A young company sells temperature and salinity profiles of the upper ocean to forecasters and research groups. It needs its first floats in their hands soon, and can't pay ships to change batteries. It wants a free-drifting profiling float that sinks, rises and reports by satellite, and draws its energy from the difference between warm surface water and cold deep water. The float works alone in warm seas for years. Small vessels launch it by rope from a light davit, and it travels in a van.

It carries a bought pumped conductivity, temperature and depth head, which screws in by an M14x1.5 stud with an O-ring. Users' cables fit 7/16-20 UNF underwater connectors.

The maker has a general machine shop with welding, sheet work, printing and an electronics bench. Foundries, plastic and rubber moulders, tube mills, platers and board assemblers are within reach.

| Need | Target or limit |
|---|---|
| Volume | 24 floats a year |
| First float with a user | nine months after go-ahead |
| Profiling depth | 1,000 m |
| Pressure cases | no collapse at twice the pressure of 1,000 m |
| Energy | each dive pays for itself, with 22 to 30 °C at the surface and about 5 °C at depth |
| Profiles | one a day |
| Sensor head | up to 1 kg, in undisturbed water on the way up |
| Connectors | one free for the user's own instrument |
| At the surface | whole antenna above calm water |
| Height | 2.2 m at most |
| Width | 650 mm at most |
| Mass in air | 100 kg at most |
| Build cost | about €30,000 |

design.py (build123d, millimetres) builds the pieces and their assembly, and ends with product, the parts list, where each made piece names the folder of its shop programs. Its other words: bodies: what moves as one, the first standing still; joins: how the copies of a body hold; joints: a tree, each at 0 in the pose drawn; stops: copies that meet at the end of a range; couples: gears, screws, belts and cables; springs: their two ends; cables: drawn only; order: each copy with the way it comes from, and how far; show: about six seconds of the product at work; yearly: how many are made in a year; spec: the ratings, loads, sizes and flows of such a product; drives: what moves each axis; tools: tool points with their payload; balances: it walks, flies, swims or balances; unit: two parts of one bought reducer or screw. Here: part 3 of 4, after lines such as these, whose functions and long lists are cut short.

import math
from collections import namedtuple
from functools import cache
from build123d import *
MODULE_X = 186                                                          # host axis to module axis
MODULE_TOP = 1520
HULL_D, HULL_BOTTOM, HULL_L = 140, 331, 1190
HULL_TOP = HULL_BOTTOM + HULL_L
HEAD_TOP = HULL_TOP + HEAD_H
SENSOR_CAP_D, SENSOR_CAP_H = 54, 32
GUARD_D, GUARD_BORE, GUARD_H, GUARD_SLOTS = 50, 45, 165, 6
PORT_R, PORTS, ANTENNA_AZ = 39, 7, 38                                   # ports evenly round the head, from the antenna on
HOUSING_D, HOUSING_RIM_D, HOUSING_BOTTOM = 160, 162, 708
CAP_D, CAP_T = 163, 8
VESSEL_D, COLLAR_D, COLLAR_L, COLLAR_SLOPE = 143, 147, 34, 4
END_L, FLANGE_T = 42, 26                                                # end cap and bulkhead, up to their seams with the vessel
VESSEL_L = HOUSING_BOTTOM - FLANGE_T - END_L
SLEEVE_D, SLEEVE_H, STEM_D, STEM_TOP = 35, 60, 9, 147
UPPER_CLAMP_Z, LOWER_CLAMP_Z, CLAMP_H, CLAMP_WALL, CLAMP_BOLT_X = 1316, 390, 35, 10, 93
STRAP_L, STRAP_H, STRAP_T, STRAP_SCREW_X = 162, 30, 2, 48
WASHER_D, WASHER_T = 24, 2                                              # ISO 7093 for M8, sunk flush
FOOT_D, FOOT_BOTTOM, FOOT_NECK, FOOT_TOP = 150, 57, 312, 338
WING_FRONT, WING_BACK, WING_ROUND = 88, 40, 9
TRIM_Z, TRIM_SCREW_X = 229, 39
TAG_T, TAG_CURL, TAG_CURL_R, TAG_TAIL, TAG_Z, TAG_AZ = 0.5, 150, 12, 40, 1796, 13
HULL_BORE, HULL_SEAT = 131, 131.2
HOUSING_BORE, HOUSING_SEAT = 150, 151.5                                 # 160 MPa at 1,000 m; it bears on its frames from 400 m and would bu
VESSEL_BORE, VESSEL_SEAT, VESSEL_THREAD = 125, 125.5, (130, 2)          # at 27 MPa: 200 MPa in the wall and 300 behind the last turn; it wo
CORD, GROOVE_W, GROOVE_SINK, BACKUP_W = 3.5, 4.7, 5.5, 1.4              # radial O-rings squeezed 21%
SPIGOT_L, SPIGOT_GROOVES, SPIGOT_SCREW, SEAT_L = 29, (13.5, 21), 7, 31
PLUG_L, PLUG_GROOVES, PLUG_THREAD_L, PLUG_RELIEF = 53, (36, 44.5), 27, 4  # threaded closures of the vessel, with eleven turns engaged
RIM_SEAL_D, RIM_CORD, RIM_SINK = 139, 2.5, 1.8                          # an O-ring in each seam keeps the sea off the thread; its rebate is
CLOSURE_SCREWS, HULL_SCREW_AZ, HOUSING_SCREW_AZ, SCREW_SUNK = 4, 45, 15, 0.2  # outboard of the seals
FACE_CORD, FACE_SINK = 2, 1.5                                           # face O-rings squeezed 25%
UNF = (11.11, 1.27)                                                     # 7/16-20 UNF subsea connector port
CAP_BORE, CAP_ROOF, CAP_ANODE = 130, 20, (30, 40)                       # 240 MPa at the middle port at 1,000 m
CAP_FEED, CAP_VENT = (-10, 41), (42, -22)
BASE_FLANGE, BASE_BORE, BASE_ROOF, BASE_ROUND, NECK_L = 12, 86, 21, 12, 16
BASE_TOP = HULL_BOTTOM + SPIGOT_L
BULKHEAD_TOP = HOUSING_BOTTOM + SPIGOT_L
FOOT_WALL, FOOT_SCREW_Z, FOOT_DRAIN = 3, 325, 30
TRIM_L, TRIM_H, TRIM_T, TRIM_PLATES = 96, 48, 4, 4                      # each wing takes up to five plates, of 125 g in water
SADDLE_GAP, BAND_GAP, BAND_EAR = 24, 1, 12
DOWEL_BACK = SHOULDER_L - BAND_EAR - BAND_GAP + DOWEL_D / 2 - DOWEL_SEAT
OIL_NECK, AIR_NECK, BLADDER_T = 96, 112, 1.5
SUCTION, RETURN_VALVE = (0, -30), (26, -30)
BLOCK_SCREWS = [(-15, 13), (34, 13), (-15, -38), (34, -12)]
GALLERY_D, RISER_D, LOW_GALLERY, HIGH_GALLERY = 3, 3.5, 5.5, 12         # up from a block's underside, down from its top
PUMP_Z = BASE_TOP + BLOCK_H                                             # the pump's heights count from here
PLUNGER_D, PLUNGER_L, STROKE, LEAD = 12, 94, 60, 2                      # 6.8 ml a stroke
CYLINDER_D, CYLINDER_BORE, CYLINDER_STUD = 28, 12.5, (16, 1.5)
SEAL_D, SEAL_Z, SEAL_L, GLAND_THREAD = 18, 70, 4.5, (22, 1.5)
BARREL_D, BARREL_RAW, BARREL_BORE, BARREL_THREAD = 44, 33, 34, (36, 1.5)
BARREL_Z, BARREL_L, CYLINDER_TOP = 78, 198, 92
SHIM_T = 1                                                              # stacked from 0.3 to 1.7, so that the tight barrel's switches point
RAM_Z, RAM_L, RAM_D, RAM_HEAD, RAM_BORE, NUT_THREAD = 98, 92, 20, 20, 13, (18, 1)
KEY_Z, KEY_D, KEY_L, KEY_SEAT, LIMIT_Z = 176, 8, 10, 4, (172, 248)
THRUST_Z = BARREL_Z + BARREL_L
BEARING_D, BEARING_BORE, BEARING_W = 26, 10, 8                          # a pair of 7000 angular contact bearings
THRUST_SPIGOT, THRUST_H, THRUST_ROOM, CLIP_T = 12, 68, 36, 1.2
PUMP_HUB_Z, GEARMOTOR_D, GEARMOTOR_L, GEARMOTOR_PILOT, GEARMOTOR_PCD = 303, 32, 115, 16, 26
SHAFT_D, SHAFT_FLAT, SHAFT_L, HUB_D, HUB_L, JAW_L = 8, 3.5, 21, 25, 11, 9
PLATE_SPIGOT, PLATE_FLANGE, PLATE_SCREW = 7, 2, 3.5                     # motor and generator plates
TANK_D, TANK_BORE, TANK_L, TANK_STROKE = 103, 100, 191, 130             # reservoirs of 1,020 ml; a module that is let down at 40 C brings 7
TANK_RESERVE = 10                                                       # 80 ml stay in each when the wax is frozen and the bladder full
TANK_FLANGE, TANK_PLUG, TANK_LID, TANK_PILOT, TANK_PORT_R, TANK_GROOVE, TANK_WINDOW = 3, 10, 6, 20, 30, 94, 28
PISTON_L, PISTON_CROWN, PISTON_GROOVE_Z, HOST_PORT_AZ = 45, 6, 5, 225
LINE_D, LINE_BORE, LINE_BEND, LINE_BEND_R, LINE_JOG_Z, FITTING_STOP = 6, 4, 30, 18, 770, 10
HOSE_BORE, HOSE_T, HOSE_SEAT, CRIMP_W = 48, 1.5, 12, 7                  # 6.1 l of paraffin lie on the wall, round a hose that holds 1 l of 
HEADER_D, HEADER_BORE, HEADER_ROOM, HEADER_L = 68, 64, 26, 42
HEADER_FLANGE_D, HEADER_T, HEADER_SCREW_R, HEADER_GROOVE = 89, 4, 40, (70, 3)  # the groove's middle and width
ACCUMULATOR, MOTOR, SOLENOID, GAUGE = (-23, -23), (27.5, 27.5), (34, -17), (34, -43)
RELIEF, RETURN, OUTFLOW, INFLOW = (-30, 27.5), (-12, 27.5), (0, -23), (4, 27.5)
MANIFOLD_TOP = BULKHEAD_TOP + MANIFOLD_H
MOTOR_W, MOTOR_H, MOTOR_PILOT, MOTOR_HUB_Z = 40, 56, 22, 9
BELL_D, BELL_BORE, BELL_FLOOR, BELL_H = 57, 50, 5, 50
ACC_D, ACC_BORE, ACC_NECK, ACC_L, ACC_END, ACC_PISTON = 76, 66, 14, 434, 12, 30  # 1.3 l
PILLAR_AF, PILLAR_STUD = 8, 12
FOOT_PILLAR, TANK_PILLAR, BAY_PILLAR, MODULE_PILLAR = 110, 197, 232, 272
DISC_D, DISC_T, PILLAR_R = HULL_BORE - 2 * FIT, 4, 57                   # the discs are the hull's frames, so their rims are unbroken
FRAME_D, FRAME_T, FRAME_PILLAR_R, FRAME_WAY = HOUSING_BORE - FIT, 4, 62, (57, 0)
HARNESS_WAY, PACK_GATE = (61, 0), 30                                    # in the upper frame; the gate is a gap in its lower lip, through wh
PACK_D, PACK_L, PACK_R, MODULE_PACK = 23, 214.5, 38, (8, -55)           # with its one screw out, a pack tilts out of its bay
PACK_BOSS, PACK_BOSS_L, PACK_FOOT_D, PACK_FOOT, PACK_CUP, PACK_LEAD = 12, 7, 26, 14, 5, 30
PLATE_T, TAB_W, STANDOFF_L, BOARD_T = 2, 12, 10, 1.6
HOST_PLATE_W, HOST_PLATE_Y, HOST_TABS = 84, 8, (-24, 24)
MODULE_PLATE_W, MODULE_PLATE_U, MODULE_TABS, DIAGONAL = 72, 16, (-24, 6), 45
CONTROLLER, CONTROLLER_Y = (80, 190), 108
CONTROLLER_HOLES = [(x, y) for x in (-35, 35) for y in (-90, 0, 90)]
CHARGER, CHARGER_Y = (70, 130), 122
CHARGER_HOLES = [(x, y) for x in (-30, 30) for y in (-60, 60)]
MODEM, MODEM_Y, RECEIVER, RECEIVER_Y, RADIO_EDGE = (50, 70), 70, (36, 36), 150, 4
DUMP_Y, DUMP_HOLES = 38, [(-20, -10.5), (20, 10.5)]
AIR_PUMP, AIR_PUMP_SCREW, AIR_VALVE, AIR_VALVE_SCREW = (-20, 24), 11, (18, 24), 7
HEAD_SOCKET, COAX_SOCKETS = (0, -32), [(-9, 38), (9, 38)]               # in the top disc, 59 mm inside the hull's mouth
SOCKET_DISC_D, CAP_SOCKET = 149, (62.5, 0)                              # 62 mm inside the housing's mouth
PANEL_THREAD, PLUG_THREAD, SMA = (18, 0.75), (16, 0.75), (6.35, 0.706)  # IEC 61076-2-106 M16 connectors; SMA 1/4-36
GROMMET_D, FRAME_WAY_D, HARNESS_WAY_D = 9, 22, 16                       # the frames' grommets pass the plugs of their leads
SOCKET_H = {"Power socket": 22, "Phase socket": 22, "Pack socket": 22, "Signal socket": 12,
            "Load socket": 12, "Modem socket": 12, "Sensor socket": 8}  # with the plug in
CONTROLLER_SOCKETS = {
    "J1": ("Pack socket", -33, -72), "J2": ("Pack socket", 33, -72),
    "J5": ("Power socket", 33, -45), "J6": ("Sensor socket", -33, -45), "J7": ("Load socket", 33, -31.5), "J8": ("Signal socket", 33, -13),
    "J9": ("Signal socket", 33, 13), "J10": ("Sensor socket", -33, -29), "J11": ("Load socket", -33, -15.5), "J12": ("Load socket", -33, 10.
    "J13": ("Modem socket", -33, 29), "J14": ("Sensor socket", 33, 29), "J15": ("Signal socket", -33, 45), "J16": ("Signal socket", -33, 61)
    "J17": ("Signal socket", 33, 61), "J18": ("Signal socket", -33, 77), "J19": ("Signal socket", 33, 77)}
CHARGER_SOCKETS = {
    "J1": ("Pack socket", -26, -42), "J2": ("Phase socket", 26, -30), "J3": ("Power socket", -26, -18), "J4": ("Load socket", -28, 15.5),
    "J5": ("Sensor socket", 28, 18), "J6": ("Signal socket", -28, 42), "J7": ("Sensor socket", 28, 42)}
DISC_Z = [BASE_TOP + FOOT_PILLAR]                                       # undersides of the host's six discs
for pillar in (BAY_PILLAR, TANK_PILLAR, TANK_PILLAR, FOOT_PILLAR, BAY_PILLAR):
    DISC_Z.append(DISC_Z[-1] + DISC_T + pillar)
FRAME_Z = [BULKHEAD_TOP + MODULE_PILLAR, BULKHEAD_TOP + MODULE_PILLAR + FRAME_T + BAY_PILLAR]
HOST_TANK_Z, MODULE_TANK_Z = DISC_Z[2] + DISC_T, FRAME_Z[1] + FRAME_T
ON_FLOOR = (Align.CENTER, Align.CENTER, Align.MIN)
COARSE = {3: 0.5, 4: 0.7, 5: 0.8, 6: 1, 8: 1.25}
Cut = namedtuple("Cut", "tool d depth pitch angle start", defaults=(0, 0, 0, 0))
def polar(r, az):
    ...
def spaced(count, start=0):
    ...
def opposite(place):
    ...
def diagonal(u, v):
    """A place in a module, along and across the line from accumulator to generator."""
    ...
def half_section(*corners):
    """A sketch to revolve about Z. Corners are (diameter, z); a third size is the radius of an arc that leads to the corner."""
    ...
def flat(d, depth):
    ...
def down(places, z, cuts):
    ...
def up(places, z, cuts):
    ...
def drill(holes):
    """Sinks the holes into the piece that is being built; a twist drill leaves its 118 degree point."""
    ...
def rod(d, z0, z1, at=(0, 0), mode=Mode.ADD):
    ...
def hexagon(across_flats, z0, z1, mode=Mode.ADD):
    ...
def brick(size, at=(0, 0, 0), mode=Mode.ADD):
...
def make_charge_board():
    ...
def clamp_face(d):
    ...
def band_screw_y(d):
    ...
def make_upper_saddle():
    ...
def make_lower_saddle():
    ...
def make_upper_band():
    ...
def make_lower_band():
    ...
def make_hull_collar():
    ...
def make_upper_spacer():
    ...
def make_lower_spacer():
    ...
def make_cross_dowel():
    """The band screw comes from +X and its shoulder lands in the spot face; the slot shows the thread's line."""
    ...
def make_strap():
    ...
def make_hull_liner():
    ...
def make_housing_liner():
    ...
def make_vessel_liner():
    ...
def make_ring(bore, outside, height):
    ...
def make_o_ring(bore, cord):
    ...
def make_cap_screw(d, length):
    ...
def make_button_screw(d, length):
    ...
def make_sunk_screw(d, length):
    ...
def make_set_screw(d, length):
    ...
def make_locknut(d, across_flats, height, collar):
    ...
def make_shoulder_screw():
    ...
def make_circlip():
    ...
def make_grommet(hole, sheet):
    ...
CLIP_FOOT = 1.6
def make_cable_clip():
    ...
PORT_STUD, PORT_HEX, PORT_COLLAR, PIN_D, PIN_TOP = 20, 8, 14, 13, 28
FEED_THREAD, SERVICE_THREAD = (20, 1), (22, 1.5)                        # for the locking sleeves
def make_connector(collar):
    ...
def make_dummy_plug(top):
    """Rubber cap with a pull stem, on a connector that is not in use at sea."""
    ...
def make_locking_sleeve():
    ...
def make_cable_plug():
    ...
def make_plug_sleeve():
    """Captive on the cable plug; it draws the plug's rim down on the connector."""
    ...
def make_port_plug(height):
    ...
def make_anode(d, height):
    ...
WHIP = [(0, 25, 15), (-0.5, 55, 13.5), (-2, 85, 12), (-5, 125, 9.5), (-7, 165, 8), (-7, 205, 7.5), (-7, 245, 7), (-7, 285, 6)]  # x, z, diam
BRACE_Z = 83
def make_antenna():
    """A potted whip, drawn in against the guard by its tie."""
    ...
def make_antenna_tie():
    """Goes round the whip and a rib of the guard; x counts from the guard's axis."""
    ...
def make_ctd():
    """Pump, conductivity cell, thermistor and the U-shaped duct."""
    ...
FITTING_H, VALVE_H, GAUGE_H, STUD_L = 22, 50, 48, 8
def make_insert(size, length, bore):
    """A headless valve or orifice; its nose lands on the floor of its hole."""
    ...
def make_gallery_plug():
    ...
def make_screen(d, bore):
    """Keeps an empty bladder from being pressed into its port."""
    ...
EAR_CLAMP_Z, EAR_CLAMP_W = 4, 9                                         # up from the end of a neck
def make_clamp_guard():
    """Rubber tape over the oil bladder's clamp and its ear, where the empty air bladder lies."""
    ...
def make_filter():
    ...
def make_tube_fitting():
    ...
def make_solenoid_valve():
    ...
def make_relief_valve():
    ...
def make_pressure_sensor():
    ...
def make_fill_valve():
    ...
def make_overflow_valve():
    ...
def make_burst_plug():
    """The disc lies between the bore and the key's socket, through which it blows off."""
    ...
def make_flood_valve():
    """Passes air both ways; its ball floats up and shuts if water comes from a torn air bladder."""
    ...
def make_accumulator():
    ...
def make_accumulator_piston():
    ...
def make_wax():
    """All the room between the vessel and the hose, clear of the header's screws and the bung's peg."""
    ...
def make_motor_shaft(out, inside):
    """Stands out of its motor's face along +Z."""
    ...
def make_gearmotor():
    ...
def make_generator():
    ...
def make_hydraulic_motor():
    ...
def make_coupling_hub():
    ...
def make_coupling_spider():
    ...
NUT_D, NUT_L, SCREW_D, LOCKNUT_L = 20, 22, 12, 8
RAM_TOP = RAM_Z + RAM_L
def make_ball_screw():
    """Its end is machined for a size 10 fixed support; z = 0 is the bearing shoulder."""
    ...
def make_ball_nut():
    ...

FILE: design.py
@cache
def make_bearing_nut():
    with BuildPart() as nut:
        rod(15, 0, 2)
        hexagon(14, 2, LOCKNUT_L)
        rod(BEARING_BORE, 0, LOCKNUT_L, mode=Mode.SUBTRACT)
    return nut.part


LIMIT_L = 25


@cache
def make_limit_switch():
    with BuildPart() as switch:
        rod(5, 0, LIMIT_L)
        hexagon(7, 4.6, 7)
    return switch.part


@cache
def make_level_sensor():
    with BuildPart() as sensor:
        rod(12, -8, 30)
        hexagon(22, 0, 4)
    return sensor.part


@cache
def make_breather():
    with BuildPart() as breather:
        rod(12, -7, 0)
        hexagon(22, 0, 5)
        rod(14, 5, 10)
        rod(5, -7, 10, mode=Mode.SUBTRACT)
    return breather.part


AIR_PUMP_L, AIR_VALVE_L, AIR_HOSE_Z = 64, 40, -14
AIR_PUMP_TAPS = down([(way * AIR_PUMP_SCREW, 0) for way in (-1, 1)], 0, [Cut("tap", 3, 7, COARSE[3])])
AIR_VALVE_TAPS = down([(0, way * AIR_VALVE_SCREW) for way in (-1, 1)], 0, [Cut("tap", 3, 7, COARSE[3])])


def side_barb(x0, x1):
    with Locations(Location(((x0 + x1) / 2, 0, AIR_HOSE_Z), (0, 90, 0))):
        Cylinder(2, x1 - x0)


@cache
def make_air_pump():
    with BuildPart() as pump:
        brick((30, 30, 30), (0, 0, -30))
        rod(24, -AIR_PUMP_L, -30)
        side_barb(-19, 19)
        rod(3.06, -AIR_PUMP_L, -30, mode=Mode.SUBTRACT)
        rod(12.2, -AIR_PUMP_L + 5.9, -35.9, mode=Mode.SUBTRACT)
        drill(AIR_PUMP_TAPS)
    return pump.part


@cache
def make_air_pump_rotor():
    with BuildPart() as rotor:
        rod(3, -AIR_PUMP_L - 4, -31)
        rod(12, -AIR_PUMP_L + 6, -36)
        brick((2, 3, 3), (2, 0, -AIR_PUMP_L - 4), Mode.SUBTRACT)
    return rotor.part


@cache
def make_air_valve():
    with BuildPart() as valve:
        brick((16, 22, AIR_VALVE_L), (0, 0, -AIR_VALVE_L))
        side_barb(-12, 0)
        rod(4, -AIR_VALVE_L - 6, -AIR_VALVE_L)
        drill(AIR_VALVE_TAPS)
    return valve.part


# ---------------------------------------------------------------- bought: electrics
@cache
def make_battery_pack():
    """Three cells end to end; the boss is a peg, and the lead leaves at the side."""
    with BuildPart() as pack:
        rod(PACK_D, 0, PACK_L)
        rod(PACK_BOSS, PACK_L, PACK_L + PACK_BOSS_L)
    return pack.part


@cache
def make_socket(kind):
    width, length = {"Power socket": (8.6, 12), "Phase socket": (8.6, 17), "Pack socket": (8.6, 17), "Signal socket": (5.8, 12.4),
                     "Load socket": (5.8, 7.4), "Modem socket": (5.8, 14.9), "Sensor socket": (4.5, 9.9)}[kind]
    height = SOCKET_H[kind]
    with BuildPart() as socket:
        brick((width, length, 0.55 * height))
        brick((width - 1.4, length - 1.6, height))
        brick((1.4, 3, 0.3 * height), (width / 2, 0, 0.55 * height))
    return socket.part


PANEL_TAIL, PANEL_FLANGE, PANEL_TOP, LID_PLUG_H, COAX_PLUG_H = 12, 2, 9, 48, 22


@cache
def make_panel_socket(mount, coupling, across_flats):
    with BuildPart() as socket:
        rod(mount[0], -PANEL_TAIL, 0)
        hexagon(across_flats, 0, PANEL_FLANGE)
        rod(coupling[0], 0, PANEL_TOP)
    return socket.part


@cache
def make_panel_nut(mount, across_flats):
    with BuildPart() as nut:
        hexagon(across_flats, 0, 3)
        rod(mount[0], 0, 3, mode=Mode.SUBTRACT)
    return nut.part


@cache
def make_screwed_plug(coupling, height):
    """z = 0 is the panel that its socket stands on."""
    d = coupling[0]
    with BuildPart() as plug:
        revolve(half_section((d, PANEL_FLANGE + 1.5), (d + 3, PANEL_FLANGE + 1.5), (d + 3, height / 2), (d, height / 2), (0.85 * d, height), (0, height),
                             (0, PANEL_TOP), (d, PANEL_TOP)), Axis.Z)
    return plug.part


ANGLED_PLUG_H, ANGLED_PLUG_Z, ANGLED_PLUG_L = 32, 24, 24


@cache
def make_angled_plug():
    """Its lead leaves along -X."""
    with BuildPart() as plug:
        add(make_screwed_plug(PLUG_THREAD, ANGLED_PLUG_H))
        with Locations(Location((0, 0, ANGLED_PLUG_Z), (0, -90, 0))):
            Cylinder(6, ANGLED_PLUG_L, align=ON_FLOOR)
    return plug.part


def make_radio(size, can):
    with BuildPart() as radio:
        add(make_board(size, corner_holes(size)))
        brick(can, (0, 0, BOARD_T))
    return radio.part


MODEM_CAN, RECEIVER_CAN = (41, 45, 13), (18, 24, 6)


@cache
def make_modem():
    return make_radio(MODEM, MODEM_CAN)


@cache
def make_receiver():
    return make_radio(RECEIVER, RECEIVER_CAN)


DUMP_LUG = 31


@cache
def make_dump_resistor():
    with BuildPart() as resistor:
        brick((50, 29, 2.5))
        brick((50, 14, 16))
        brick((2 * DUMP_LUG + 4, 3, 2), (0, 0, 7))
        drill(up(DUMP_HOLES, 0, flat(3.2, 3)))
    return resistor.part


# ---------------------------------------------------------------- where the copies stand
FLIP = Rot(180, 0, 0)


def at(z, places=((0, 0),), turn=Rot(0, 0, 0)):
    return [Pos(x, y, z) * turn for x, y in places]


def around(d, z, angles):
    """On a cylinder, with +Z pointing outward."""
    return [Rot(0, 0, az) * Pos(d / 2, 0, z) * Rot(0, 90, 0) for az in angles]


def in_holes(z, holes, sunk=0):
    return [Pos(0, 0, z) * Plane(hole.at, z_dir=-Vector(hole.way)).location * Pos(0, 0, -sunk) for hole in holes]


def on(origin, places):
    return [origin * place for place in places]


def spigot_seals(z, way):
    return [Pos(0, 0, z + way * (s + GROOVE_W / 2)) for s in SPIGOT_GROOVES]


def closure_screws(d, angles, *heights):
    return [place for z in heights for place in around(d - 2 * SCREW_SUNK, z, angles)]


def coupling(origin, bell_d):
    """From the lower hub up to the face of the motor or generator."""
    upper, top = Pos(0, 0, 2 * HUB_L + JAW_L + 2) * Rot(0, 0, 90) * FLIP, 2 * HUB_L + JAW_L + 3 + PLATE_SPIGOT
    screw = around(2 * (SHAFT_FLAT + 8), HUB_L / 2, [0])[0]
    return {"Coupling hub": on(origin, [Pos(), upper]), "Coupling spider": on(origin, at(HUB_L)), "Hub screw": on(origin, [screw, upper * screw]),
            "Plate screw": on(origin, around(bell_d - 2 * SCREW_SUNK, top - PLATE_SCREW, PLATE_SCREW_ANGLES))}


def reservoir(z, az):
    piston = z + TANK_FLOOR + TANK_RESERVE
    return {"Reservoir base": at(z, turn=Rot(0, 0, az)), "Reservoir tube": at(z + TANK_FLANGE), "Reservoir piston": at(piston),
            "Reservoir seal": at(z + TANK_GROOVE_Z + GROOVE_W / 2) + at(piston + PISTON_GROOVE_Z + GROOVE_W / 2),
            "Reservoir spring": at(piston + PISTON_CROWN), "Reservoir lid": at(z + TANK_FLANGE + TANK_L, turn=Rot(0, 0, 45))}


def sockets(board, table):
    return {kind: [board * Pos(x, y, BOARD_T) for k, x, y in table.values() if k == kind] for kind in SOCKET_H}


def host_discs(*which):
    return [DISC_Z[k] + DISC_T for k in which]


def pillars(heights):
    return [place for z in heights for place in at(z, PILLAR_PLACES, Rot(0, 0, 30))]


SENSOR = Pos(0, 0, HEAD_TOP) * Rot(0, 0, ANTENNA_AZ)
WHIP_AT = polar(PORT_R + WHIP[-1][0], ANTENNA_AZ)
TAG_AT = Pos(*WHIP_AT, TAG_Z) * Rot(0, 0, TAG_AZ)
PUMP, GEARMOTOR_Z = Pos(0, 0, PUMP_Z), THRUST_Z + THRUST_H + PLATE_FLANGE
HOST_PLATE = Plane((0, HOST_PLATE_Y, DISC_Z[4] + DISC_T), (1, 0, 0), (0, -1, 0)).location
HOST_BOARD, PLATE_BACK = HOST_PLATE * Pos(0, CONTROLLER_Y, STANDOFF_L), HOST_PLATE * Pos(0, 0, PLATE_T) * Rot(0, 180, 0)
TRIM_SEATS = [Rot(0, 0, az) * Pos(0, FOOT_WALL - WING_FRONT, TRIM_Z) * Rot(-90, 0, 0) for az in spaced(2)]
KEY_AT = around(RAM_HEAD_D - 2 * KEY_SEAT, PUMP_Z + KEY_Z, [90])[0]
SEAL_SUNK = FACE_SINK / 2
HOST_DECK, MODULE_DECK = DISC_Z[5] + DISC_T, MODULE_TANK_Z + TANK_PILLAR + DISC_T
HEAD_FEEDS, HEAD_SPARES = (at(HEAD_TOP, [HEAD_PORTS[use] for use in uses]) for uses in (("left feed", "right feed"), ("service", "spare")))

HOST = {
    "Hull": at(HULL_BOTTOM), "Hull collar": [Pos(0, 0, z) for z in LEDGE_Z], "Base": at(HULL_BOTTOM), "Head": at(HULL_TOP), "Damping ring": at(HULL_TOP),

    "Hull seal": spigot_seals(HULL_BOTTOM, 1) + spigot_seals(HULL_TOP, -1),
    "Closure screw": closure_screws(HULL_D, HULL_ANGLES, HULL_BOTTOM + SPIGOT_SCREW, HULL_TOP - SPIGOT_SCREW),
    "Sensor cap": [SENSOR], "Guard": on(SENSOR, at(SENSOR_CAP_H)), "CTD": on(SENSOR, at(SENSOR_TOP)),
    "Sensor cap seal": at(HEAD_TOP - 4.35) + at(HEAD_TOP - 8.35), "Sensor cap screw": at(HEAD_TOP + 22, SENSOR_SCREWS),
    "Guard screw": on(SENSOR, around(GUARD_D, SENSOR_CAP_H + GUARD_SCREW_Z, GUARD_SCREW_ANGLES)),
    "Antenna": on(SENSOR, at(0, [(PORT_R, 0)])), "Antenna tie": on(SENSOR, at(BRACE_Z)),
    "Tag": [TAG_AT * Rot(90, 0, 0) * Pos(0, 0, -TAG_T / 2)], "Tag ring": [TAG_AT * Pos(2.8, 0, 0)],
    "Feed connector": HEAD_FEEDS, "Cable plug": HEAD_FEEDS, "Plug sleeve": HEAD_FEEDS, "Connector": HEAD_SPARES, "Head dummy plug": HEAD_SPARES,
    "Vacuum plug": at(HEAD_TOP, [HEAD_PORTS["vacuum"]]), "Head anode": at(HEAD_TOP, [HEAD_PORTS["anode"]]),
    "Foot cover": at(0), "Foot foam": at(0), "Foot screw": around(FOOT_D + 3, FOOT_SCREW_Z, spaced(3, 290)),
    "Trim weight": [seat * Pos(0, 0, k * TRIM_T) for seat in TRIM_SEATS for k in range(TRIM_PLATES)],
    "Trim screw": [place for seat in TRIM_SEATS for place in on(seat, at(-FOOT_WALL, TRIM_SCREWS, FLIP))],
    "Trim nut": [place for seat in TRIM_SEATS for place in on(seat, at(TRIM_PLATES * TRIM_T, TRIM_SCREWS))],
    "Oil bladder": at(OIL_BLADDER_Z), "Air bladder": at(AIR_BLADDER_Z), "Clamp guard": at(HULL_BOTTOM + BASE_NECKS[1]),
    "Oil bladder clamp": at(HULL_BOTTOM + BASE_NECKS[1] + EAR_CLAMP_Z), "Air bladder clamp": at(HULL_BOTTOM + BASE_NECKS[0] + EAR_CLAMP_Z),
    "Valve block": at(BASE_TOP), "Block screw": at(PUMP_Z, BLOCK_SCREWS), "Port seal": at(BASE_TOP + SEAL_SUNK, [(0, 0), RETURN_VALVE]),
    "Gallery plug": in_holes(BASE_TOP, BLOCK_GALLERIES), "Check valve": at(BASE_TOP - INSERT_SUNK) + at(PUMP_Z - INLET_CHECK_DEPTH, [SUCTION]),
    "Restrictor": at(BASE_TOP - INSERT_SUNK, [RETURN_VALVE]), "Oil screen": at(BASE_TOP - BASE_ROOF, turn=FLIP),
    "Solenoid valve": at(PUMP_Z, [RETURN_VALVE]), "Flood valve": at(BASE_TOP, [AIR_PORT]), "Air screen": at(HULL_BOTTOM + BASE_NECKS[0], [AIR_PORT], FLIP),
    "Fill valve": at(HOST_TANK_Z, [opposite(HOST_TANK_PORT)], FLIP),
    "Tube fitting": at(PUMP_Z, [SUCTION], Rot(0, 0, 30)) + at(HOST_TANK_Z, [HOST_TANK_PORT], FLIP),
    "Suction line": at(PUMP_Z + FITTING_STOP, [SUCTION], Rot(0, 0, math.degrees(math.atan2(HOST_TANK_PORT[1] - SUCTION[1], HOST_TANK_PORT[0] - SUCTION[0])))),
    "Pump cylinder": [PUMP], "Cylinder seal": at(PUMP_Z - SEAL_SUNK), "Rod seal": at(PUMP_Z + SEAL_Z), "Gland": at(PUMP_Z + CYLINDER_TOP),
    "Plunger": at(PUMP_Z + RAM_Z), "Ram": at(PUMP_Z + RAM_Z), "Ram key": [KEY_AT], "Key screw": [KEY_AT * Pos(0, 0, KEY_L)], "Ball nut": at(PUMP_Z + RAM_TOP),
    "Barrel shim": at(PUMP_Z + SHIM_Z), "Barrel": at(PUMP_Z + BARREL_Z), "Limit switch": [around(BARREL_BORE + 0.8, PUMP_Z + z, [0])[0] for z in LIMIT_Z],
    "Thrust housing": at(PUMP_Z + THRUST_Z), "Ball screw": at(PUMP_Z + THRUST_Z), "Circlip": at(PUMP_Z + THRUST_Z - CLIP_T),
    "Bearing inner ring": at(PUMP_Z + THRUST_Z) + at(PUMP_Z + THRUST_Z + BEARING_W), "Bearing outer ring": at(PUMP_Z + THRUST_Z) + at(PUMP_Z + THRUST_Z + BEARING_W),
    "Bearing nut": at(PUMP_Z + THRUST_Z + 2 * BEARING_W), **coupling(Pos(0, 0, PUMP_Z + PUMP_HUB_Z), BARREL_D),
    "Motor plate": at(PUMP_Z + THRUST_Z + THRUST_H), "Gearmotor screw": in_holes(PUMP_Z + THRUST_Z + THRUST_H, MOTOR_PLATE_HOLES[0], 4),
    "Gearmotor": at(PUMP_Z + GEARMOTOR_Z, turn=FLIP), "Gearmotor shaft": at(PUMP_Z + GEARMOTOR_Z, turn=Rot(0, 0, 90) * FLIP),
    **reservoir(HOST_TANK_Z, HOST_PORT_AZ), "Level sensor": at(DISC_Z[3] + DISC_T),
    "Foot pillar": pillars([BASE_TOP, *host_discs(3)]), "Bay pillar": pillars(host_discs(0, 4)), "Reservoir pillar": pillars(host_discs(1, 2)),
    "Battery floor": at(DISC_Z[0]), "Battery disc": at(DISC_Z[1]), "Reservoir disc": at(DISC_Z[2]) + at(DISC_Z[3]), "Board disc": at(DISC_Z[4]) + at(DISC_Z[5]),
    "Grommet": [Pos(*AIR_WAY, z) for z in DISC_Z[:4]], "Chassis screw": at(HOST_DECK, PILLAR_PLACES),
    "Head socket": at(HOST_DECK, [HEAD_SOCKET]), "Socket nut": at(DISC_Z[5], [HEAD_SOCKET], FLIP), "Head plug": at(HOST_DECK, [HEAD_SOCKET]),
    "Coax socket": at(HOST_DECK, COAX_SOCKETS), "Coax nut": at(DISC_Z[5], COAX_SOCKETS, FLIP), "Coax plug": at(HOST_DECK, COAX_SOCKETS),
    "Pack foot": at(DISC_Z[1], PACK_PLACES, FLIP), "Battery pack": at(DISC_Z[1] - PACK_FOOT, PACK_PLACES, FLIP), "Pack screw": at(DISC_Z[1] + DISC_T, PACK_PLACES),
    "Air pump": at(DISC_Z[4], [AIR_PUMP]), "Air pump rotor": at(DISC_Z[4], [AIR_PUMP]), "Air valve": at(DISC_Z[4], [AIR_VALVE]),
    "Unit screw": at(DISC_Z[4] + DISC_T, AIR_PUMP_SCREWS + AIR_VALVE_SCREWS),
    "Controller plate": [HOST_PLATE], "Controller board": [HOST_BOARD], **sockets(HOST_BOARD, CONTROLLER_SOCKETS),
    "Modem": on(PLATE_BACK, at(STANDOFF_L, [(0, MODEM_Y)])), "Receiver": on(PLATE_BACK, at(STANDOFF_L, [(0, RECEIVER_Y)])),
    "Standoff": on(HOST_BOARD, at(-STANDOFF_L, CONTROLLER_HOLES)) + on(PLATE_BACK, at(0, RADIO_STANDOFFS)),
    "Board screw": on(HOST_BOARD, at(BOARD_T, CONTROLLER_HOLES)) + on(PLATE_BACK, at(STANDOFF_L + BOARD_T, RADIO_STANDOFFS)),
}

BELL_Z = MANIFOLD_TOP + MOTOR_H
GENERATOR_Z, VESSEL_TOP, CAP_Z = BELL_Z + BELL_H + PLATE_FLANGE, END_L + VESSEL_L, MODULE_TOP - CAP_T
MODULE_PLATE = Plane((*diagonal(MODULE_PLATE_U, 0), FRAME_Z[0] + FRAME_T), (*diagonal(0, 1), 0), (*diagonal(1, 0), 0)).location
MODULE_BOARD, DUMP = MODULE_PLATE * Pos(0, CHARGER_Y, STANDOFF_L), MODULE_PLATE * Pos(0, DUMP_Y, PLATE_T)
VESSEL_ENDS = at(END_L) + at(VESSEL_TOP, turn=FLIP)
PLUG_GROOVE_AT = [end * Pos(0, 0, s) for end in VESSEL_ENDS for s in PLUG_GROOVES]
CAP_SOCKET_AT = Pos(*diagonal(*CAP_SOCKET), MODULE_DECK) * Rot(0, 0, DIAGONAL)

MODULE = {
    "Vessel": at(END_L), "End cap": at(0), "Bulkhead": at(HOUSING_BOTTOM), "Housing": at(HOUSING_BOTTOM), "Module cap": at(CAP_Z),
    "Backup ring": PLUG_GROOVE_AT, "Vessel seal": [groove * Pos(0, 0, BACKUP_W + GROOVE_W / 2) for groove in PLUG_GROOVE_AT],
    "Housing seal": spigot_seals(HOUSING_BOTTOM, 1) + spigot_seals(CAP_Z, -1),
    "Housing screw": around(HOUSING_D, HOUSING_BOTTOM + SPIGOT_SCREW, HOUSING_ANGLES), "Closure screw": closure_screws(HOUSING_D, HOUSING_ANGLES, CAP_Z - SPIGOT_SCREW),
    "Rim seal": [end * Pos(0, 0, -RIM_SINK / 2) for end in VESSEL_ENDS], "Burst plug": in_holes(HOUSING_BOTTOM, BURST_PORT),
    "End foam": at(0), "Module anode": at(MODULE_TOP, [CAP_ANODE]), "Wax": at(0),
    "Hose header": at(HEADER_Z), "Header seal": at(HEADER_Z - SEAL_SUNK), "Header screw": at(HEADER_Z - HEADER_T, HEADER_SCREWS, FLIP),
    "Core screw": at(HEADER_Z - HEADER_L + HEADER_T), "Bung": at(HOSE_Z), "Oil hose": at(HOSE_Z), "Crimp ring": [Pos(0, 0, z) for z in CRIMP_Z],
    "Filter": at(HEADER_Z, [OUTFLOW], FLIP), "Outflow valve": at(BULKHEAD_TOP - INSERT_SUNK, [OUTFLOW]), "Check valve": at(BULKHEAD_TOP - INSERT_SUNK, [INFLOW]),
    "Manifold": at(BULKHEAD_TOP), "Manifold screw": at(MANIFOLD_TOP, MANIFOLD_SCREWS), "Port seal": at(BULKHEAD_TOP + SEAL_SUNK, [OUTFLOW, INFLOW]),
    "Gallery plug": in_holes(BULKHEAD_TOP, MANIFOLD_GALLERIES), "Fill valve": in_holes(BULKHEAD_TOP, [FILL_GALLERY]) + at(MODULE_TANK_Z, [opposite(RETURN)], FLIP),
    "Overflow valve": in_holes(BULKHEAD_TOP, [OVERFLOW_GALLERY]),
    "Solenoid valve": at(MANIFOLD_TOP, [SOLENOID]), "Relief valve": at(MANIFOLD_TOP, [RELIEF], Rot(0, 0, 30)), "Pressure sensor": at(MANIFOLD_TOP, [GAUGE]),
    "Accumulator": at(MANIFOLD_TOP, [ACCUMULATOR]), "Accumulator piston": at(MANIFOLD_TOP + ACC_NECK + ACC_END, [ACCUMULATOR]),
    "Hydraulic motor": at(MANIFOLD_TOP, [MOTOR]), "Hydraulic motor shaft": at(BELL_Z, [MOTOR]), "Motor seal": at(MANIFOLD_TOP - SEAL_SUNK, [MOTOR_IN, MOTOR_OUT]),
    "Bell": at(BELL_Z, [MOTOR]), "Motor screw": on(Pos(*MOTOR), at(BELL_Z + BELL_FLOOR, MOTOR_BOLTS)), **coupling(Pos(*MOTOR, BELL_Z + MOTOR_HUB_Z), BELL_D),
    "Generator plate": at(BELL_Z + BELL_H, [MOTOR]), "Generator screw": on(Pos(*MOTOR), in_holes(BELL_Z + BELL_H, GENERATOR_PLATE_HOLES[0], 5)),
    "Generator": at(GENERATOR_Z, [MOTOR], FLIP), "Generator rotor": at(GENERATOR_Z, [MOTOR], Rot(0, 0, 90) * FLIP),
    "Tube fitting": at(MANIFOLD_TOP, [RETURN], Rot(0, 0, 30)) + at(MODULE_TANK_Z, [RETURN], FLIP), "Return line": at(MANIFOLD_TOP + FITTING_STOP, [RETURN]),
    **reservoir(MODULE_TANK_Z, math.degrees(math.atan2(RETURN[1], RETURN[0]))),
    "Module pillar": at(BULKHEAD_TOP, FRAME_PILLARS) + [Pos(0, 0, z) for z in CORE_Z],
    "Bay pillar": at(FRAME_Z[0] + FRAME_T, FRAME_PILLARS), "Reservoir pillar": at(MODULE_TANK_Z, MODULE_TANK_PILLARS),
    "Lower frame": at(FRAME_Z[0]), "Upper frame": at(FRAME_Z[1]), "Socket disc": at(MODULE_DECK - DISC_T), "Breather": at(MODULE_DECK),
    "Cap socket": [CAP_SOCKET_AT * Rot(0, 0, 30)], "Socket nut": on(CAP_SOCKET_AT, at(-DISC_T, turn=Rot(0, 0, 30) * FLIP)), "Cap plug": [CAP_SOCKET_AT],
    "Chassis screw": at(MODULE_TANK_Z, FRAME_PILLARS) + at(MODULE_DECK, MODULE_TANK_PILLARS), "Pillar nut": at(FRAME_Z[1], MODULE_TANK_PILLARS, FLIP),
    "Pack foot": at(FRAME_Z[1], [diagonal(*MODULE_PACK)], FLIP), "Battery pack": at(FRAME_Z[1] - PACK_FOOT, [diagonal(*MODULE_PACK)], FLIP),
    "Pack screw": at(MODULE_TANK_Z, [diagonal(*MODULE_PACK)]), "Frame grommet": at(FRAME_Z[0], [diagonal(*FRAME_WAY)]), "Harness grommet": at(FRAME_Z[1], [diagonal(*HARNESS_WAY)]),
    "Charger plate": [MODULE_PLATE], "Charge board": [MODULE_BOARD], **sockets(MODULE_BOARD, CHARGER_SOCKETS),
    "Standoff": on(MODULE_BOARD, at(-STANDOFF_L, CHARGER_HOLES)), "Board screw": on(MODULE_BOARD, at(BOARD_T, CHARGER_HOLES)),
    "Dump resistor": [DUMP], "Resistor screw": on(DUMP, at(2.5, DUMP_HOLES)), "Resistor nut": on(DUMP, at(-PLATE_T, DUMP_HOLES, FLIP)),
    "Feed connector": at(MODULE_TOP, [CAP_FEED]), "Cable plug": at(MODULE_TOP, [CAP_FEED]), "Plug sleeve": at(MODULE_TOP, [CAP_FEED]),
    "Service connector": at(MODULE_TOP), "Module dummy plug": at(MODULE_TOP), "Locking sleeve": at(MODULE_TOP),
}


def clamp(level, z, d):
    face, sides = clamp_face(d), [Pos(0, 0, z) * Rot(0, 0, az) for az in spaced(2)]
    front, back = (side * Pos(0, -face, 0) * Rot(90, 0, 0) for side in sides)
    bolts = [(-CLAMP_BOLT_X, 0), (CLAMP_BOLT_X, 0)]
    clips = on(back, at(0, bolts)) if level == "Upper" else []
    return {f"{level} saddle": sides, f"{level} band": [side * Pos(MODULE_X, 0, 0) for side in sides], "Strap": [front, back],
            "Strap screw": [place for side in (front, back) for place in on(side, at(STRAP_T, [(-STRAP_SCREW_X, 0), (STRAP_SCREW_X, 0)]))],
            "Band screw": [side * Pos(MODULE_X + BAND_GAP + BAND_EAR, way * band_screw_y(d), 0) * Rot(0, 90, 0) for side in sides for way in (-1, 1)],
            "Cross dowel": [side * Pos(MODULE_X - DOWEL_BACK, way * band_screw_y(d), 0) * Rot(-90 * way, 0, 0) for side in sides for way in (-1, 1)],
            f"{level} spacer": on(front, at(-WASHER_T, bolts, FLIP)), "Clamp washer": on(front, at(-WASHER_T, bolts)) + on(back, at(-WASHER_T, bolts)),
            f"{level} bolt": on(front, at(0, bolts)), "Cable clip": clips, "Clamp nut": on(back, at(CLIP_FOOT if clips else 0, bolts)),
            "Hull liner": at(z), "Housing liner" if level == "Upper" else "Vessel liner": [side * Pos(MODULE_X, 0, 0) * Rot(0, 0, 180) for side in sides]}


SIDES = {"left": -MODULE_X, "right": MODULE_X}
UNITS = {"host": HOST, **{side: {name: on(Pos(x, 0, 0), places) for name, places in MODULE.items()} for side, x in SIDES.items()},
         "upper": clamp("Upper", UPPER_CLAMP_Z, HOUSING_D), "lower": clamp("Lower", LOWER_CLAMP_Z, VESSEL_D)}
UNITS["left"]["Vent valve"], UNITS["right"]["Vacuum plug"] = (on(Pos(x, 0, 0), at(MODULE_TOP, [CAP_VENT])) for x in SIDES.values())
AT, COPIES = {}, {unit: {} for unit in UNITS}                           # each piece's places, and its copies' names in each unit
for unit, table in UNITS.items():
    for name, places in table.items():
        COPIES[unit][name] = [f"{name}-{len(AT.get(name, [])) + k + 1}" for k in range(len(places))]
        AT[name] = AT.get(name, []) + places

if __name__ == "__main__":
    assembly = Compound(children=[
        *[place * make_hull() for place in AT["Hull"]],  # Hull
        *[place * make_base() for place in AT["Base"]],  # Base
        *[place * make_head() for place in AT["Head"]],  # Head
        *[place * make_damping_ring() for place in AT["Damping ring"]],  # Damping ring
        *[place * make_sensor_cap() for place in AT["Sensor cap"]],  # Sensor cap
        *[place * make_guard() for place in AT["Guard"]],  # Guard
        *[place * make_tag() for place in AT["Tag"]],  # Tag
        *[place * make_foot_cover() for place in AT["Foot cover"]],  # Foot cover
        *[place * make_trim_weight() for place in AT["Trim weight"]],  # Trim weight
        *[place * make_oil_bladder() for place in AT["Oil bladder"]],  # Oil bladder
        *[place * make_air_bladder() for place in AT["Air bladder"]],  # Air bladder
        *[place * make_valve_block() for place in AT["Valve block"]],  # Valve block
        *[place * make_pump_cylinder() for place in AT["Pump cylinder"]],  # Pump cylinder
        *[place * make_gland() for place in AT["Gland"]],  # Gland
        *[place * make_plunger() for place in AT["Plunger"]],  # Plunger
        *[place * make_ram() for place in AT["Ram"]],  # Ram
        *[place * make_ram_key() for place in AT["Ram key"]],  # Ram key
        *[place * make_barrel() for place in AT["Barrel"]],  # Barrel
        *[place * make_thrust_housing() for place in AT["Thrust housing"]],  # Thrust housing
        *[place * make_motor_plate() for place in AT["Motor plate"]],  # Motor plate
        *[place * make_suction_line() for place in AT["Suction line"]],  # Suction line
        *[place * make_reservoir_base() for place in AT["Reservoir base"]],  # Reservoir base
        *[place * make_reservoir_tube() for place in AT["Reservoir tube"]],  # Reservoir tube
        *[place * make_reservoir_piston() for place in AT["Reservoir piston"]],  # Reservoir piston
        *[place * make_reservoir_lid() for place in AT["Reservoir lid"]],  # Reservoir lid
        *[place * make_reservoir_spring() for place in AT["Reservoir spring"]],  # Reservoir spring
        *[place * make_housing() for place in AT["Housing"]],  # Housing
        *[place * make_module_cap() for place in AT["Module cap"]],  # Module cap
        *[place * make_vessel() for place in AT["Vessel"]],  # Vessel
        *[place * make_end_cap() for place in AT["End cap"]],  # End cap
        *[place * make_bulkhead() for place in AT["Bulkhead"]],  # Bulkhead
        *[place * make_hose_header() for place in AT["Hose header"]],  # Hose header
        *[place * make_oil_hose() for place in AT["Oil hose"]],  # Oil hose
        *[place * make_bung() for place in AT["Bung"]],  # Bung
        *[place * make_manifold() for place in AT["Manifold"]],  # Manifold
        *[place * make_bell() for place in AT["Bell"]],  # Bell
        *[place * make_generator_plate() for place in AT["Generator plate"]],  # Generator plate
        *[place * make_return_line() for place in AT["Return line"]],  # Return line
        *[place * make_foot_pillar() for place in AT["Foot pillar"]],  # Foot pillar
        *[place * make_reservoir_pillar() for place in AT["Reservoir pillar"]],  # Reservoir pillar
        *[place * make_bay_pillar() for place in AT["Bay pillar"]],  # Bay pillar
        *[place * make_module_pillar() for place in AT["Module pillar"]],  # Module pillar
        *[place * make_battery_floor() for place in AT["Battery floor"]],  # Battery floor
        *[place * make_pack_foot() for place in AT["Pack foot"]],  # Pack foot
        *[place * make_battery_disc() for place in AT["Battery disc"]],  # Battery disc
        *[place * make_reservoir_disc() for place in AT["Reservoir disc"]],  # Reservoir disc
        *[place * make_board_disc() for place in AT["Board disc"]],  # Board disc
        *[place * make_socket_disc() for place in AT["Socket disc"]],  # Socket disc
        *[place * make_lower_frame() for place in AT["Lower frame"]],  # Lower frame
        *[place * make_upper_frame() for place in AT["Upper frame"]],  # Upper frame
        *[place * make_controller_plate() for place in AT["Controller plate"]],  # Controller plate
        *[place * make_charger_plate() for place in AT["Charger plate"]],  # Charger plate
        *[place * make_controller_board() for place in AT["Controller board"]],  # Controller board
        *[place * make_charge_board() for place in AT["Charge board"]],  # Charge board
        *[place * make_upper_saddle() for place in AT["Upper saddle"]],  # Upper saddle
        *[place * make_lower_saddle() for place in AT["Lower saddle"]],  # Lower saddle
        *[place * make_upper_band() for place in AT["Upper band"]],  # Upper band
        *[place * make_lower_band() for place in AT["Lower band"]],  # Lower band
        *[place * make_hull_collar() for place in AT["Hull collar"]],  # Hull collar
        *[place * make_upper_spacer() for place in AT["Upper spacer"]],  # Upper spacer
        *[place * make_lower_spacer() for place in AT["Lower spacer"]],  # Lower spacer
        *[place * make_cross_dowel() for place in AT["Cross dowel"]],  # Cross dowel
        *[place * make_strap() for place in AT["Strap"]],  # Strap
        *[place * make_hull_liner() for place in AT["Hull liner"]],  # Hull liner
        *[place * make_housing_liner() for place in AT["Housing liner"]],  # Housing liner
        *[place * make_vessel_liner() for place in AT["Vessel liner"]],  # Vessel liner
        *[place * make_ctd() for place in AT["CTD"]],  # CTD
        *[place * make_antenna() for place in AT["Antenna"]],  # Antenna
        *[place * make_antenna_tie() for place in AT["Antenna tie"]],  # Antenna tie
        *[place * make_connector(SERVICE_THREAD) for place in AT["Connector"]],  # Connector
        *[place * make_connector(FEED_THREAD) for place in AT["Feed connector"]],  # Feed connector
        *[place * make_cable_plug() for place in AT["Cable plug"]],  # Cable plug
        *[place * make_plug_sleeve() for place in AT["Plug sleeve"]],  # Plug sleeve
        *[place * make_locking_sleeve() for place in AT["Locking sleeve"]],  # Locking sleeve
        *[place * make_insert(CHECK_THREAD, CHECK_L, GALLERY_D) for place in AT["Check valve"]],  # Check valve
        *[place * make_insert(CHECK_THREAD, CHECK_L, GALLERY_D) for place in AT["Outflow valve"]],  # Outflow valve
        *[place * make_insert(RESTRICTOR_THREAD, RESTRICTOR_L, 0.5) for place in AT["Restrictor"]],  # Restrictor
        *[place * make_filter() for place in AT["Filter"]],  # Filter
        *[place * make_tube_fitting() for place in AT["Tube fitting"]],  # Tube fitting
        *[place * make_solenoid_valve() for place in AT["Solenoid valve"]],  # Solenoid valve
        *[place * make_relief_valve() for place in AT["Relief valve"]],  # Relief valve
        *[place * make_pressure_sensor() for place in AT["Pressure sensor"]],  # Pressure sensor
        *[place * make_fill_valve() for place in AT["Fill valve"]],  # Fill valve
        *[place * make_overflow_valve() for place in AT["Overflow valve"]],  # Overflow valve
        *[place * make_burst_plug() for place in AT["Burst plug"]],  # Burst plug
        *[place * make_flood_valve() for place in AT["Flood valve"]],  # Flood valve
        *[place * make_clamp_guard() for place in AT["Clamp guard"]],  # Clamp guard
        *[place * make_accumulator() for place in AT["Accumulator"]],  # Accumulator
        *[place * make_accumulator_piston() for place in AT["Accumulator piston"]],  # Accumulator piston
        *[place * make_wax() for place in AT["Wax"]],  # Wax
        *[place * make_foot_foam() for place in AT["Foot foam"]],  # Foot foam
        *[place * make_end_foam() for place in AT["End foam"]],  # End foam
        *[place * make_gearmotor() for place in AT["Gearmotor"]],  # Gearmotor
        *[place * make_generator() for place in AT["Generator"]],  # Generator
        *[place * make_hydraulic_motor() for place in AT["Hydraulic motor"]],  # Hydraulic motor
        *[place * make_coupling_hub() for place in AT["Coupling hub"]],  # Coupling hub
        *[place * make_coupling_spider() for place in AT["Coupling spider"]],  # Coupling spider
        *[place * make_ball_screw() for place in AT["Ball screw"]],  # Ball screw
        *[place * make_ball_nut() for place in AT["Ball nut"]],  # Ball nut
        *[place * make_circlip() for place in AT["Circlip"]],  # Circlip
        *[place * make_limit_switch() for place in AT["Limit switch"]],  # Limit switch
        *[place * make_level_sensor() for place in AT["Level sensor"]],  # Level sensor
        *[place * make_air_pump() for place in AT["Air pump"]],  # Air pump
        *[place * make_air_pump_rotor() for place in AT["Air pump rotor"]],  # Air pump rotor

        *[place * make_air_valve() for place in AT["Air valve"]],  # Air valve
        *[place * make_battery_pack() for place in AT["Battery pack"]],  # Battery pack
        *[place * make_modem() for place in AT["Modem"]],  # Modem
        *[place * make_receiver() for place in AT["Receiver"]],  # Receiver
        *[place * make_dump_resistor() for place in AT["Dump resistor"]],  # Dump resistor
        *[place * make_cable_clip() for place in AT["Cable clip"]],  # Cable clip
        *[place * make_breather() for place in AT["Breather"]],  # Breather
        *[place * make_gallery_plug() for place in AT["Gallery plug"]],  # Gallery plug
        *[place * make_bearing_nut() for place in AT["Bearing nut"]],  # Bearing nut
        *[place * make_connector(SERVICE_THREAD) for place in AT["Service connector"]],  # Service connector
        *[place * make_o_ring(13.6, 1.6) for place in AT["Tag ring"]],  # Tag ring
        *[place * make_dummy_plug(112) for place in AT["Head dummy plug"]],  # Head dummy plug
        *[place * make_dummy_plug(STEM_TOP) for place in AT["Module dummy plug"]],  # Module dummy plug
        *[place * make_port_plug(2) for place in AT["Vacuum plug"]],  # Vacuum plug
        *[place * make_port_plug(20) for place in AT["Vent valve"]],  # Vent valve
        *[place * make_anode(14, 16) for place in AT["Head anode"]],  # Head anode
        *[place * make_anode(38, 7) for place in AT["Module anode"]],  # Module anode
        *[place * make_motor_shaft(SHAFT_L, 20) for place in AT["Gearmotor shaft"]],  # Gearmotor shaft
        *[place * make_motor_shaft(SHAFT_L, 70) for place in AT["Generator rotor"]],  # Generator rotor
        *[place * make_motor_shaft(MOTOR_HUB_Z + HUB_L, 30) for place in AT["Hydraulic motor shaft"]],  # Hydraulic motor shaft
        *[place * make_ring(BEARING_BORE, 15.1, BEARING_W) for place in AT["Bearing inner ring"]],  # Bearing inner ring
        *[place * make_ring(15.2, BEARING_D, BEARING_W) for place in AT["Bearing outer ring"]],  # Bearing outer ring
        *[place * make_grommet(GROMMET_D, DISC_T) for place in AT["Grommet"]],  # Grommet
        *[place * make_grommet(HARNESS_WAY_D, FRAME_T) for place in AT["Harness grommet"]],  # Harness grommet
        *[place * make_grommet(FRAME_WAY_D, FRAME_T) for place in AT["Frame grommet"]],  # Frame grommet
        *[place * make_ring(PLUNGER_D - 0.6, SEAL_D + 0.4, SEAL_L) for place in AT["Rod seal"]],  # Rod seal
        *[place * make_socket("Power socket") for place in AT["Power socket"]],  # Power socket
        *[place * make_socket("Phase socket") for place in AT["Phase socket"]],  # Phase socket
        *[place * make_socket("Pack socket") for place in AT["Pack socket"]],  # Pack socket
        *[place * make_socket("Signal socket") for place in AT["Signal socket"]],  # Signal socket
        *[place * make_socket("Load socket") for place in AT["Load socket"]],  # Load socket
        *[place * make_socket("Modem socket") for place in AT["Modem socket"]],  # Modem socket
        *[place * make_socket("Sensor socket") for place in AT["Sensor socket"]],  # Sensor socket
        *[place * make_panel_socket(PANEL_THREAD, PLUG_THREAD, 20) for place in AT["Head socket"]],  # Head socket
        *[place * make_panel_socket(PANEL_THREAD, PLUG_THREAD, 20) for place in AT["Cap socket"]],  # Cap socket
        *[place * make_panel_socket(SMA, SMA, 9.5) for place in AT["Coax socket"]],  # Coax socket
        *[place * make_panel_nut(PANEL_THREAD, 21) for place in AT["Socket nut"]],  # Socket nut
        *[place * make_panel_nut(SMA, 8) for place in AT["Coax nut"]],  # Coax nut
        *[place * make_screwed_plug(PLUG_THREAD, LID_PLUG_H) for place in AT["Head plug"]],  # Head plug
        *[place * make_angled_plug() for place in AT["Cap plug"]],  # Cap plug
        *[place * make_screwed_plug(SMA, COAX_PLUG_H) for place in AT["Coax plug"]],  # Coax plug
        *[place * make_ring(OIL_NECK + 2.4, OIL_NECK + 3.6, EAR_CLAMP_W) for place in AT["Oil bladder clamp"]],  # Oil bladder clamp
        *[place * make_ring(AIR_NECK + 2.4, AIR_NECK + 3.6, EAR_CLAMP_W) for place in AT["Air bladder clamp"]],  # Air bladder clamp
        *[place * make_ring(HOSE_D - 0.6, CRIMP_D, CRIMP_W) for place in AT["Crimp ring"]],  # Crimp ring
        *[place * make_o_ring(HULL_SEAT - GROOVE_SINK, CORD) for place in AT["Hull seal"]],  # Hull seal
        *[place * make_o_ring(HOUSING_SEAT - GROOVE_SINK, CORD) for place in AT["Housing seal"]],  # Housing seal
        *[place * make_o_ring(VESSEL_SEAT - GROOVE_SINK, CORD) for place in AT["Vessel seal"]],  # Vessel seal
        *[place * make_ring(VESSEL_SEAT - GROOVE_SINK, VESSEL_SEAT, BACKUP_W) for place in AT["Backup ring"]],  # Backup ring
        *[place * make_o_ring(RIM_SEAL_D, RIM_CORD) for place in AT["Rim seal"]],  # Rim seal
        *[place * make_o_ring(HEADER_GROOVE[0] - FACE_CORD, FACE_CORD) for place in AT["Header seal"]],  # Header seal
        *[place * make_o_ring(TANK_GROOVE, CORD) for place in AT["Reservoir seal"]],  # Reservoir seal
        *[place * make_o_ring(19, FACE_CORD) for place in AT["Sensor cap seal"]],  # Sensor cap seal
        *[place * make_o_ring(19, FACE_CORD) for place in AT["Cylinder seal"]],  # Cylinder seal
        *[place * make_o_ring(9, FACE_CORD) for place in AT["Port seal"]],  # Port seal
        *[place * make_o_ring(6, FACE_CORD) for place in AT["Motor seal"]],  # Motor seal
        *[place * make_sunk_screw(4, 10) for place in AT["Closure screw"]],  # Closure screw
        *[place * make_button_screw(4, 10) for place in AT["Housing screw"]],  # Housing screw
        *[place * make_sunk_screw(3, 8) for place in AT["Plate screw"]],  # Plate screw
        *[place * make_cap_screw(4, 30) for place in AT["Sensor cap screw"]],  # Sensor cap screw
        *[place * make_cap_screw(5, 50) for place in AT["Block screw"]],  # Block screw
        *[place * make_cap_screw(5, 40) for place in AT["Manifold screw"]],  # Manifold screw
        *[place * make_cap_screw(4, 70) for place in AT["Motor screw"]],  # Motor screw
        *[place * make_cap_screw(4, 16) for place in AT["Key screw"]],  # Key screw
        *[place * make_cap_screw(3, 10) for place in AT["Gearmotor screw"]],  # Gearmotor screw
        *[place * make_cap_screw(4, 12) for place in AT["Generator screw"]],  # Generator screw
        *[place * make_cap_screw(5, 12) for place in AT["Chassis screw"]],  # Chassis screw
        *[place * make_cap_screw(5, 12) for place in AT["Core screw"]],  # Core screw
        *[place * make_cap_screw(4, 10) for place in AT["Header screw"]],  # Header screw
        *[place * make_shoulder_screw() for place in AT["Band screw"]],  # Band screw
        *[place * make_cap_screw(8, 200) for place in AT["Upper bolt"]],  # Upper bolt
        *[place * make_cap_screw(8, 180) for place in AT["Lower bolt"]],  # Lower bolt
        *[place * make_button_screw(3, 8) for place in AT["Guard screw"]],  # Guard screw
        *[place * make_button_screw(3, 10) for place in AT["Unit screw"]],  # Unit screw
        *[place * make_button_screw(3, 6) for place in AT["Board screw"]],  # Board screw
        *[place * make_button_screw(4, 14) for place in AT["Foot screw"]],  # Foot screw
        *[place * make_button_screw(5, 30) for place in AT["Trim screw"]],  # Trim screw
        *[place * make_button_screw(5, 16) for place in AT["Strap screw"]],  # Strap screw
        *[place * make_screen(3, 1) for place in AT["Air screen"]],  # Air screen
        *[place * make_screen(6, GALLERY_D) for place in AT["Oil screen"]],  # Oil screen
        *[place * make_cap_screw(4, 12) for place in AT["Pack screw"]],  # Pack screw
        *[place * make_button_screw(3, 10) for place in AT["Resistor screw"]],  # Resistor screw
        *[place * make_locknut(3, 5.5, 2.4, 4) for place in AT["Resistor nut"]],  # Resistor nut
        *[place * make_set_screw(4, 8) for place in AT["Hub screw"]],  # Hub screw
        *[place * make_locknut(8, 13, 6.8, 9.2) for place in AT["Clamp nut"]],  # Clamp nut
        *[place * make_locknut(5, 8, 4.7, 6.2) for place in AT["Pillar nut"]],  # Pillar nut
        *[place * make_locknut(5, 8, 4.7, 6.2) for place in AT["Trim nut"]],  # Trim nut
        *[place * make_ring(BARREL_THREAD[0] + 0.1, 45, SHIM_T) for place in AT["Barrel shim"]],  # Barrel shim
        *[place * make_ring(8.4, WASHER_D, WASHER_T) for place in AT["Clamp washer"]],  # Clamp washer
        *[place * make_ring(3, 4.2, STANDOFF_L) for place in AT["Standoff"]],  # Standoff
    ])

# ---------------------------------------------------------------- pieces
AL, AL7, AL73, SHEET, ACETAL, INOX = "aluminium 6061-T6", "aluminium 7075-T6", "aluminium 7075-T73", "aluminium 5052-H32", "acetal (POM)", "stainless steel 316"
GREEN, BLACK, BARE = "#3f7f62 paint", "#0d1f22 paint", "aluminium"


def thread(size, start, end, male, at=(0, 0)):
    return {"male": male, "d": size[0], "pitch": size[1], "from": [*at, start], "to": [*at, end]}


def taps(holes):
    return [{"male": False, "d": cut.d, "pitch": cut.pitch, "from": list(hole.at), "to": list(Vector(hole.at) + Vector(hole.way) * cut.depth)}
            for hole in holes for cut in hole.cuts if cut.tool == "tap"]


def made(material, finish, *threads, **more):
    return {"material": material, "finish": finish, **({"threads": list(threads)} if threads else {}), **more}


def bought(name, material, finish, grams=None, *threads, **more):
    return {"bought": name, **made(material, finish, *threads, **more), **({"grams": grams} if grams else {})}


def screw(name):
    return {"bought": name, "material": INOX, "finish": "stainless steel"}


def seal(size):
    return {"bought": f"ORING {size}", "material": "rubber NBR", "finish": "black rubber"}


def pillar_threads(length):
    return thread(PILLAR_THREAD, -2 * PILLAR_THREAD[1], -PILLAR_STUD, True), *taps(pillar_hole(length))


def panel_threads(mount, coupling):
    return thread(mount, 0, -PANEL_TAIL, True), thread(coupling, PANEL_FLANGE, PANEL_TOP, True)


def plug_thread(coupling):
    return thread(coupling, PANEL_FLANGE + 1.5, PANEL_TOP, False)


PORT_THREAD, M10, M8 = thread(UNF, 0, -PORT_STUD, True), thread((10, 1), 0, -STUD_L, True), thread(CHECK_THREAD, 0, INSERT_NOSE - CHECK_L, True)
GEARMOTOR = "DC motor 32 mm, 12 V 40 W, with 33:1 planetary gearhead and Hall encoder"
HYDRAULIC_MOTOR = "axial piston hydraulic motor 0.4 cm3/rev, 35 MPa, rear ports"
GENERATOR = "brushless generator 57 mm, 12 V at 800 rpm, 150 W, 1.8 N m for two minutes"
PISTON_ACCUMULATOR = "composite piston accumulator 1.3 l, 35 MPa, nitrogen at 19 MPa, M14x1.5 stud with O-ring"
BALL_SCREW, DIAPHRAGM_PUMP = "ball screw 12x2 with threaded nut", "diaphragm air pump with DC motor, 12 V 3 W"
THRUST_BEARING, SUBSEA = "angular contact ball bearing 7000 10x26x8", "subsea bulkhead connector, 4 pins, 7/16-20 UNF with O-ring"
FEED_PLUG, SYNTACTIC = "subsea right-angle cable plug, 4 sockets, with captive locking sleeve", "syntactic potting resin with macrospheres, 0.45 g/cm3, for 1,500 m"

PIECES = {
    "Hull": made(AL7, GREEN), "Base": made(AL, GREEN, *taps(BASE_HOLES + AIR_PASSAGE + OIL_MOUTHS + BASE_SIDE_HOLES)), "Head": made(AL7, "#6fa884 paint"),
    "Damping ring": made("HDPE", "#3fb4dc plastic"), "Sensor cap": made(AL, BLACK), "Guard": made(ACETAL, "#f2b518 plastic"),
    "Tag": made("PP", "#f08578 plastic"),
    "Foot cover": made("PA12", "#2c6b5e plastic"), "Trim weight": made(INOX, "stainless steel"),
    "Oil bladder": made("rubber NR", "#b98a45 rubber"), "Air bladder": made("rubber NR", "black rubber"),
    "Valve block": made(AL7, BARE, *taps(BLOCK_HOLES)),
    "Pump cylinder": made("stainless steel 420", "stainless steel", thread(CYLINDER_STUD, -3, -CYLINDER_STUD_L, True), thread(BARREL_THREAD, SHIM_Z + 3, CYLINDER_TOP, True),
                          thread(GLAND_THREAD, CYLINDER_TOP, CYLINDER_TOP - GLAND_THREAD_L, False)),
    "Gland": made("phosphor bronze", "bronze", thread(GLAND_THREAD, -3, 1 - GLAND_THREAD_L, True)),
    "Plunger": made("stainless steel 420", "stainless steel", thread(PLUNGER_STUD, 2.5, PLUNGER_STUD_L, True)),
    "Ram": made("phosphor bronze", "bronze", *taps(RAM_HOLES + RAM_KEY_HOLE)), "Ram key": made("phosphor bronze", "bronze"),
    "Barrel": made(AL, BARE, thread(BARREL_THREAD, 0, BARREL_THREAD_L, False), thread(BARREL_THREAD, BARREL_L, BARREL_L - BARREL_THREAD_L, False), *taps(BARREL_HOLES)),
    "Thrust housing": made(AL, BARE, thread(BARREL_THREAD, -3, -THRUST_SPIGOT, True)), "Motor plate": made(AL, BARE),
    "Suction line": made(INOX, "stainless steel"), "Return line": made(INOX, "stainless steel"),
    "Reservoir base": made(AL, BARE), "Reservoir tube": made(AL, BARE), "Reservoir piston": made(ACETAL, "white plastic"),
    "Reservoir lid": made(ACETAL, "white plastic"), "Reservoir spring": made("spring steel", "zinc steel"),
    "Housing": made(AL7, BLACK), "Module cap": made(AL7, BLACK), "Lower frame": made(AL7, BARE), "Upper frame": made(AL7, BARE),
    "Vessel": made(AL73, GREEN, thread(VESSEL_THREAD, 0, PLUG_THREAD_L, False), thread(VESSEL_THREAD, VESSEL_L, VESSEL_L - PLUG_THREAD_L, False)),
    "End cap": made(AL73, GREEN, thread(VESSEL_THREAD, END_L + PLUG_RELIEF, END_L + PLUG_THREAD_L, True)),
    "Bulkhead": made(AL73, GREEN, thread(VESSEL_THREAD, -FLANGE_T - PLUG_RELIEF, -FLANGE_T - PLUG_THREAD_L, True), *taps(BULKHEAD_HOLES + CEILING_HOLES + BULKHEAD_SIDE_HOLES + BURST_PORT)),
    "Oil hose": made("rubber NBR", "black rubber"), "Hose header": made(AL, BARE), "Bung": made(AL, BARE, *taps(BUNG_HOLES)),
    "Manifold": made(AL7, BARE), "Bell": made(AL, BARE), "Generator plate": made(AL, BARE),
    "Foot pillar": made(AL, BARE, *pillar_threads(FOOT_PILLAR)), "Reservoir pillar": made(AL, BARE, *pillar_threads(TANK_PILLAR)),
    "Bay pillar": made(AL, BARE, *pillar_threads(BAY_PILLAR)), "Module pillar": made(AL, BARE, *pillar_threads(MODULE_PILLAR)),
    **{name: made(SHEET, BARE) for name in ("Battery floor", "Battery disc", "Reservoir disc", "Board disc", "Socket disc", "Controller plate", "Charger plate")},
    "Pack foot": made("ABS", "grey plastic"), "Controller board": made("FR4", "green plastic"), "Charge board": made("FR4", "green plastic"),
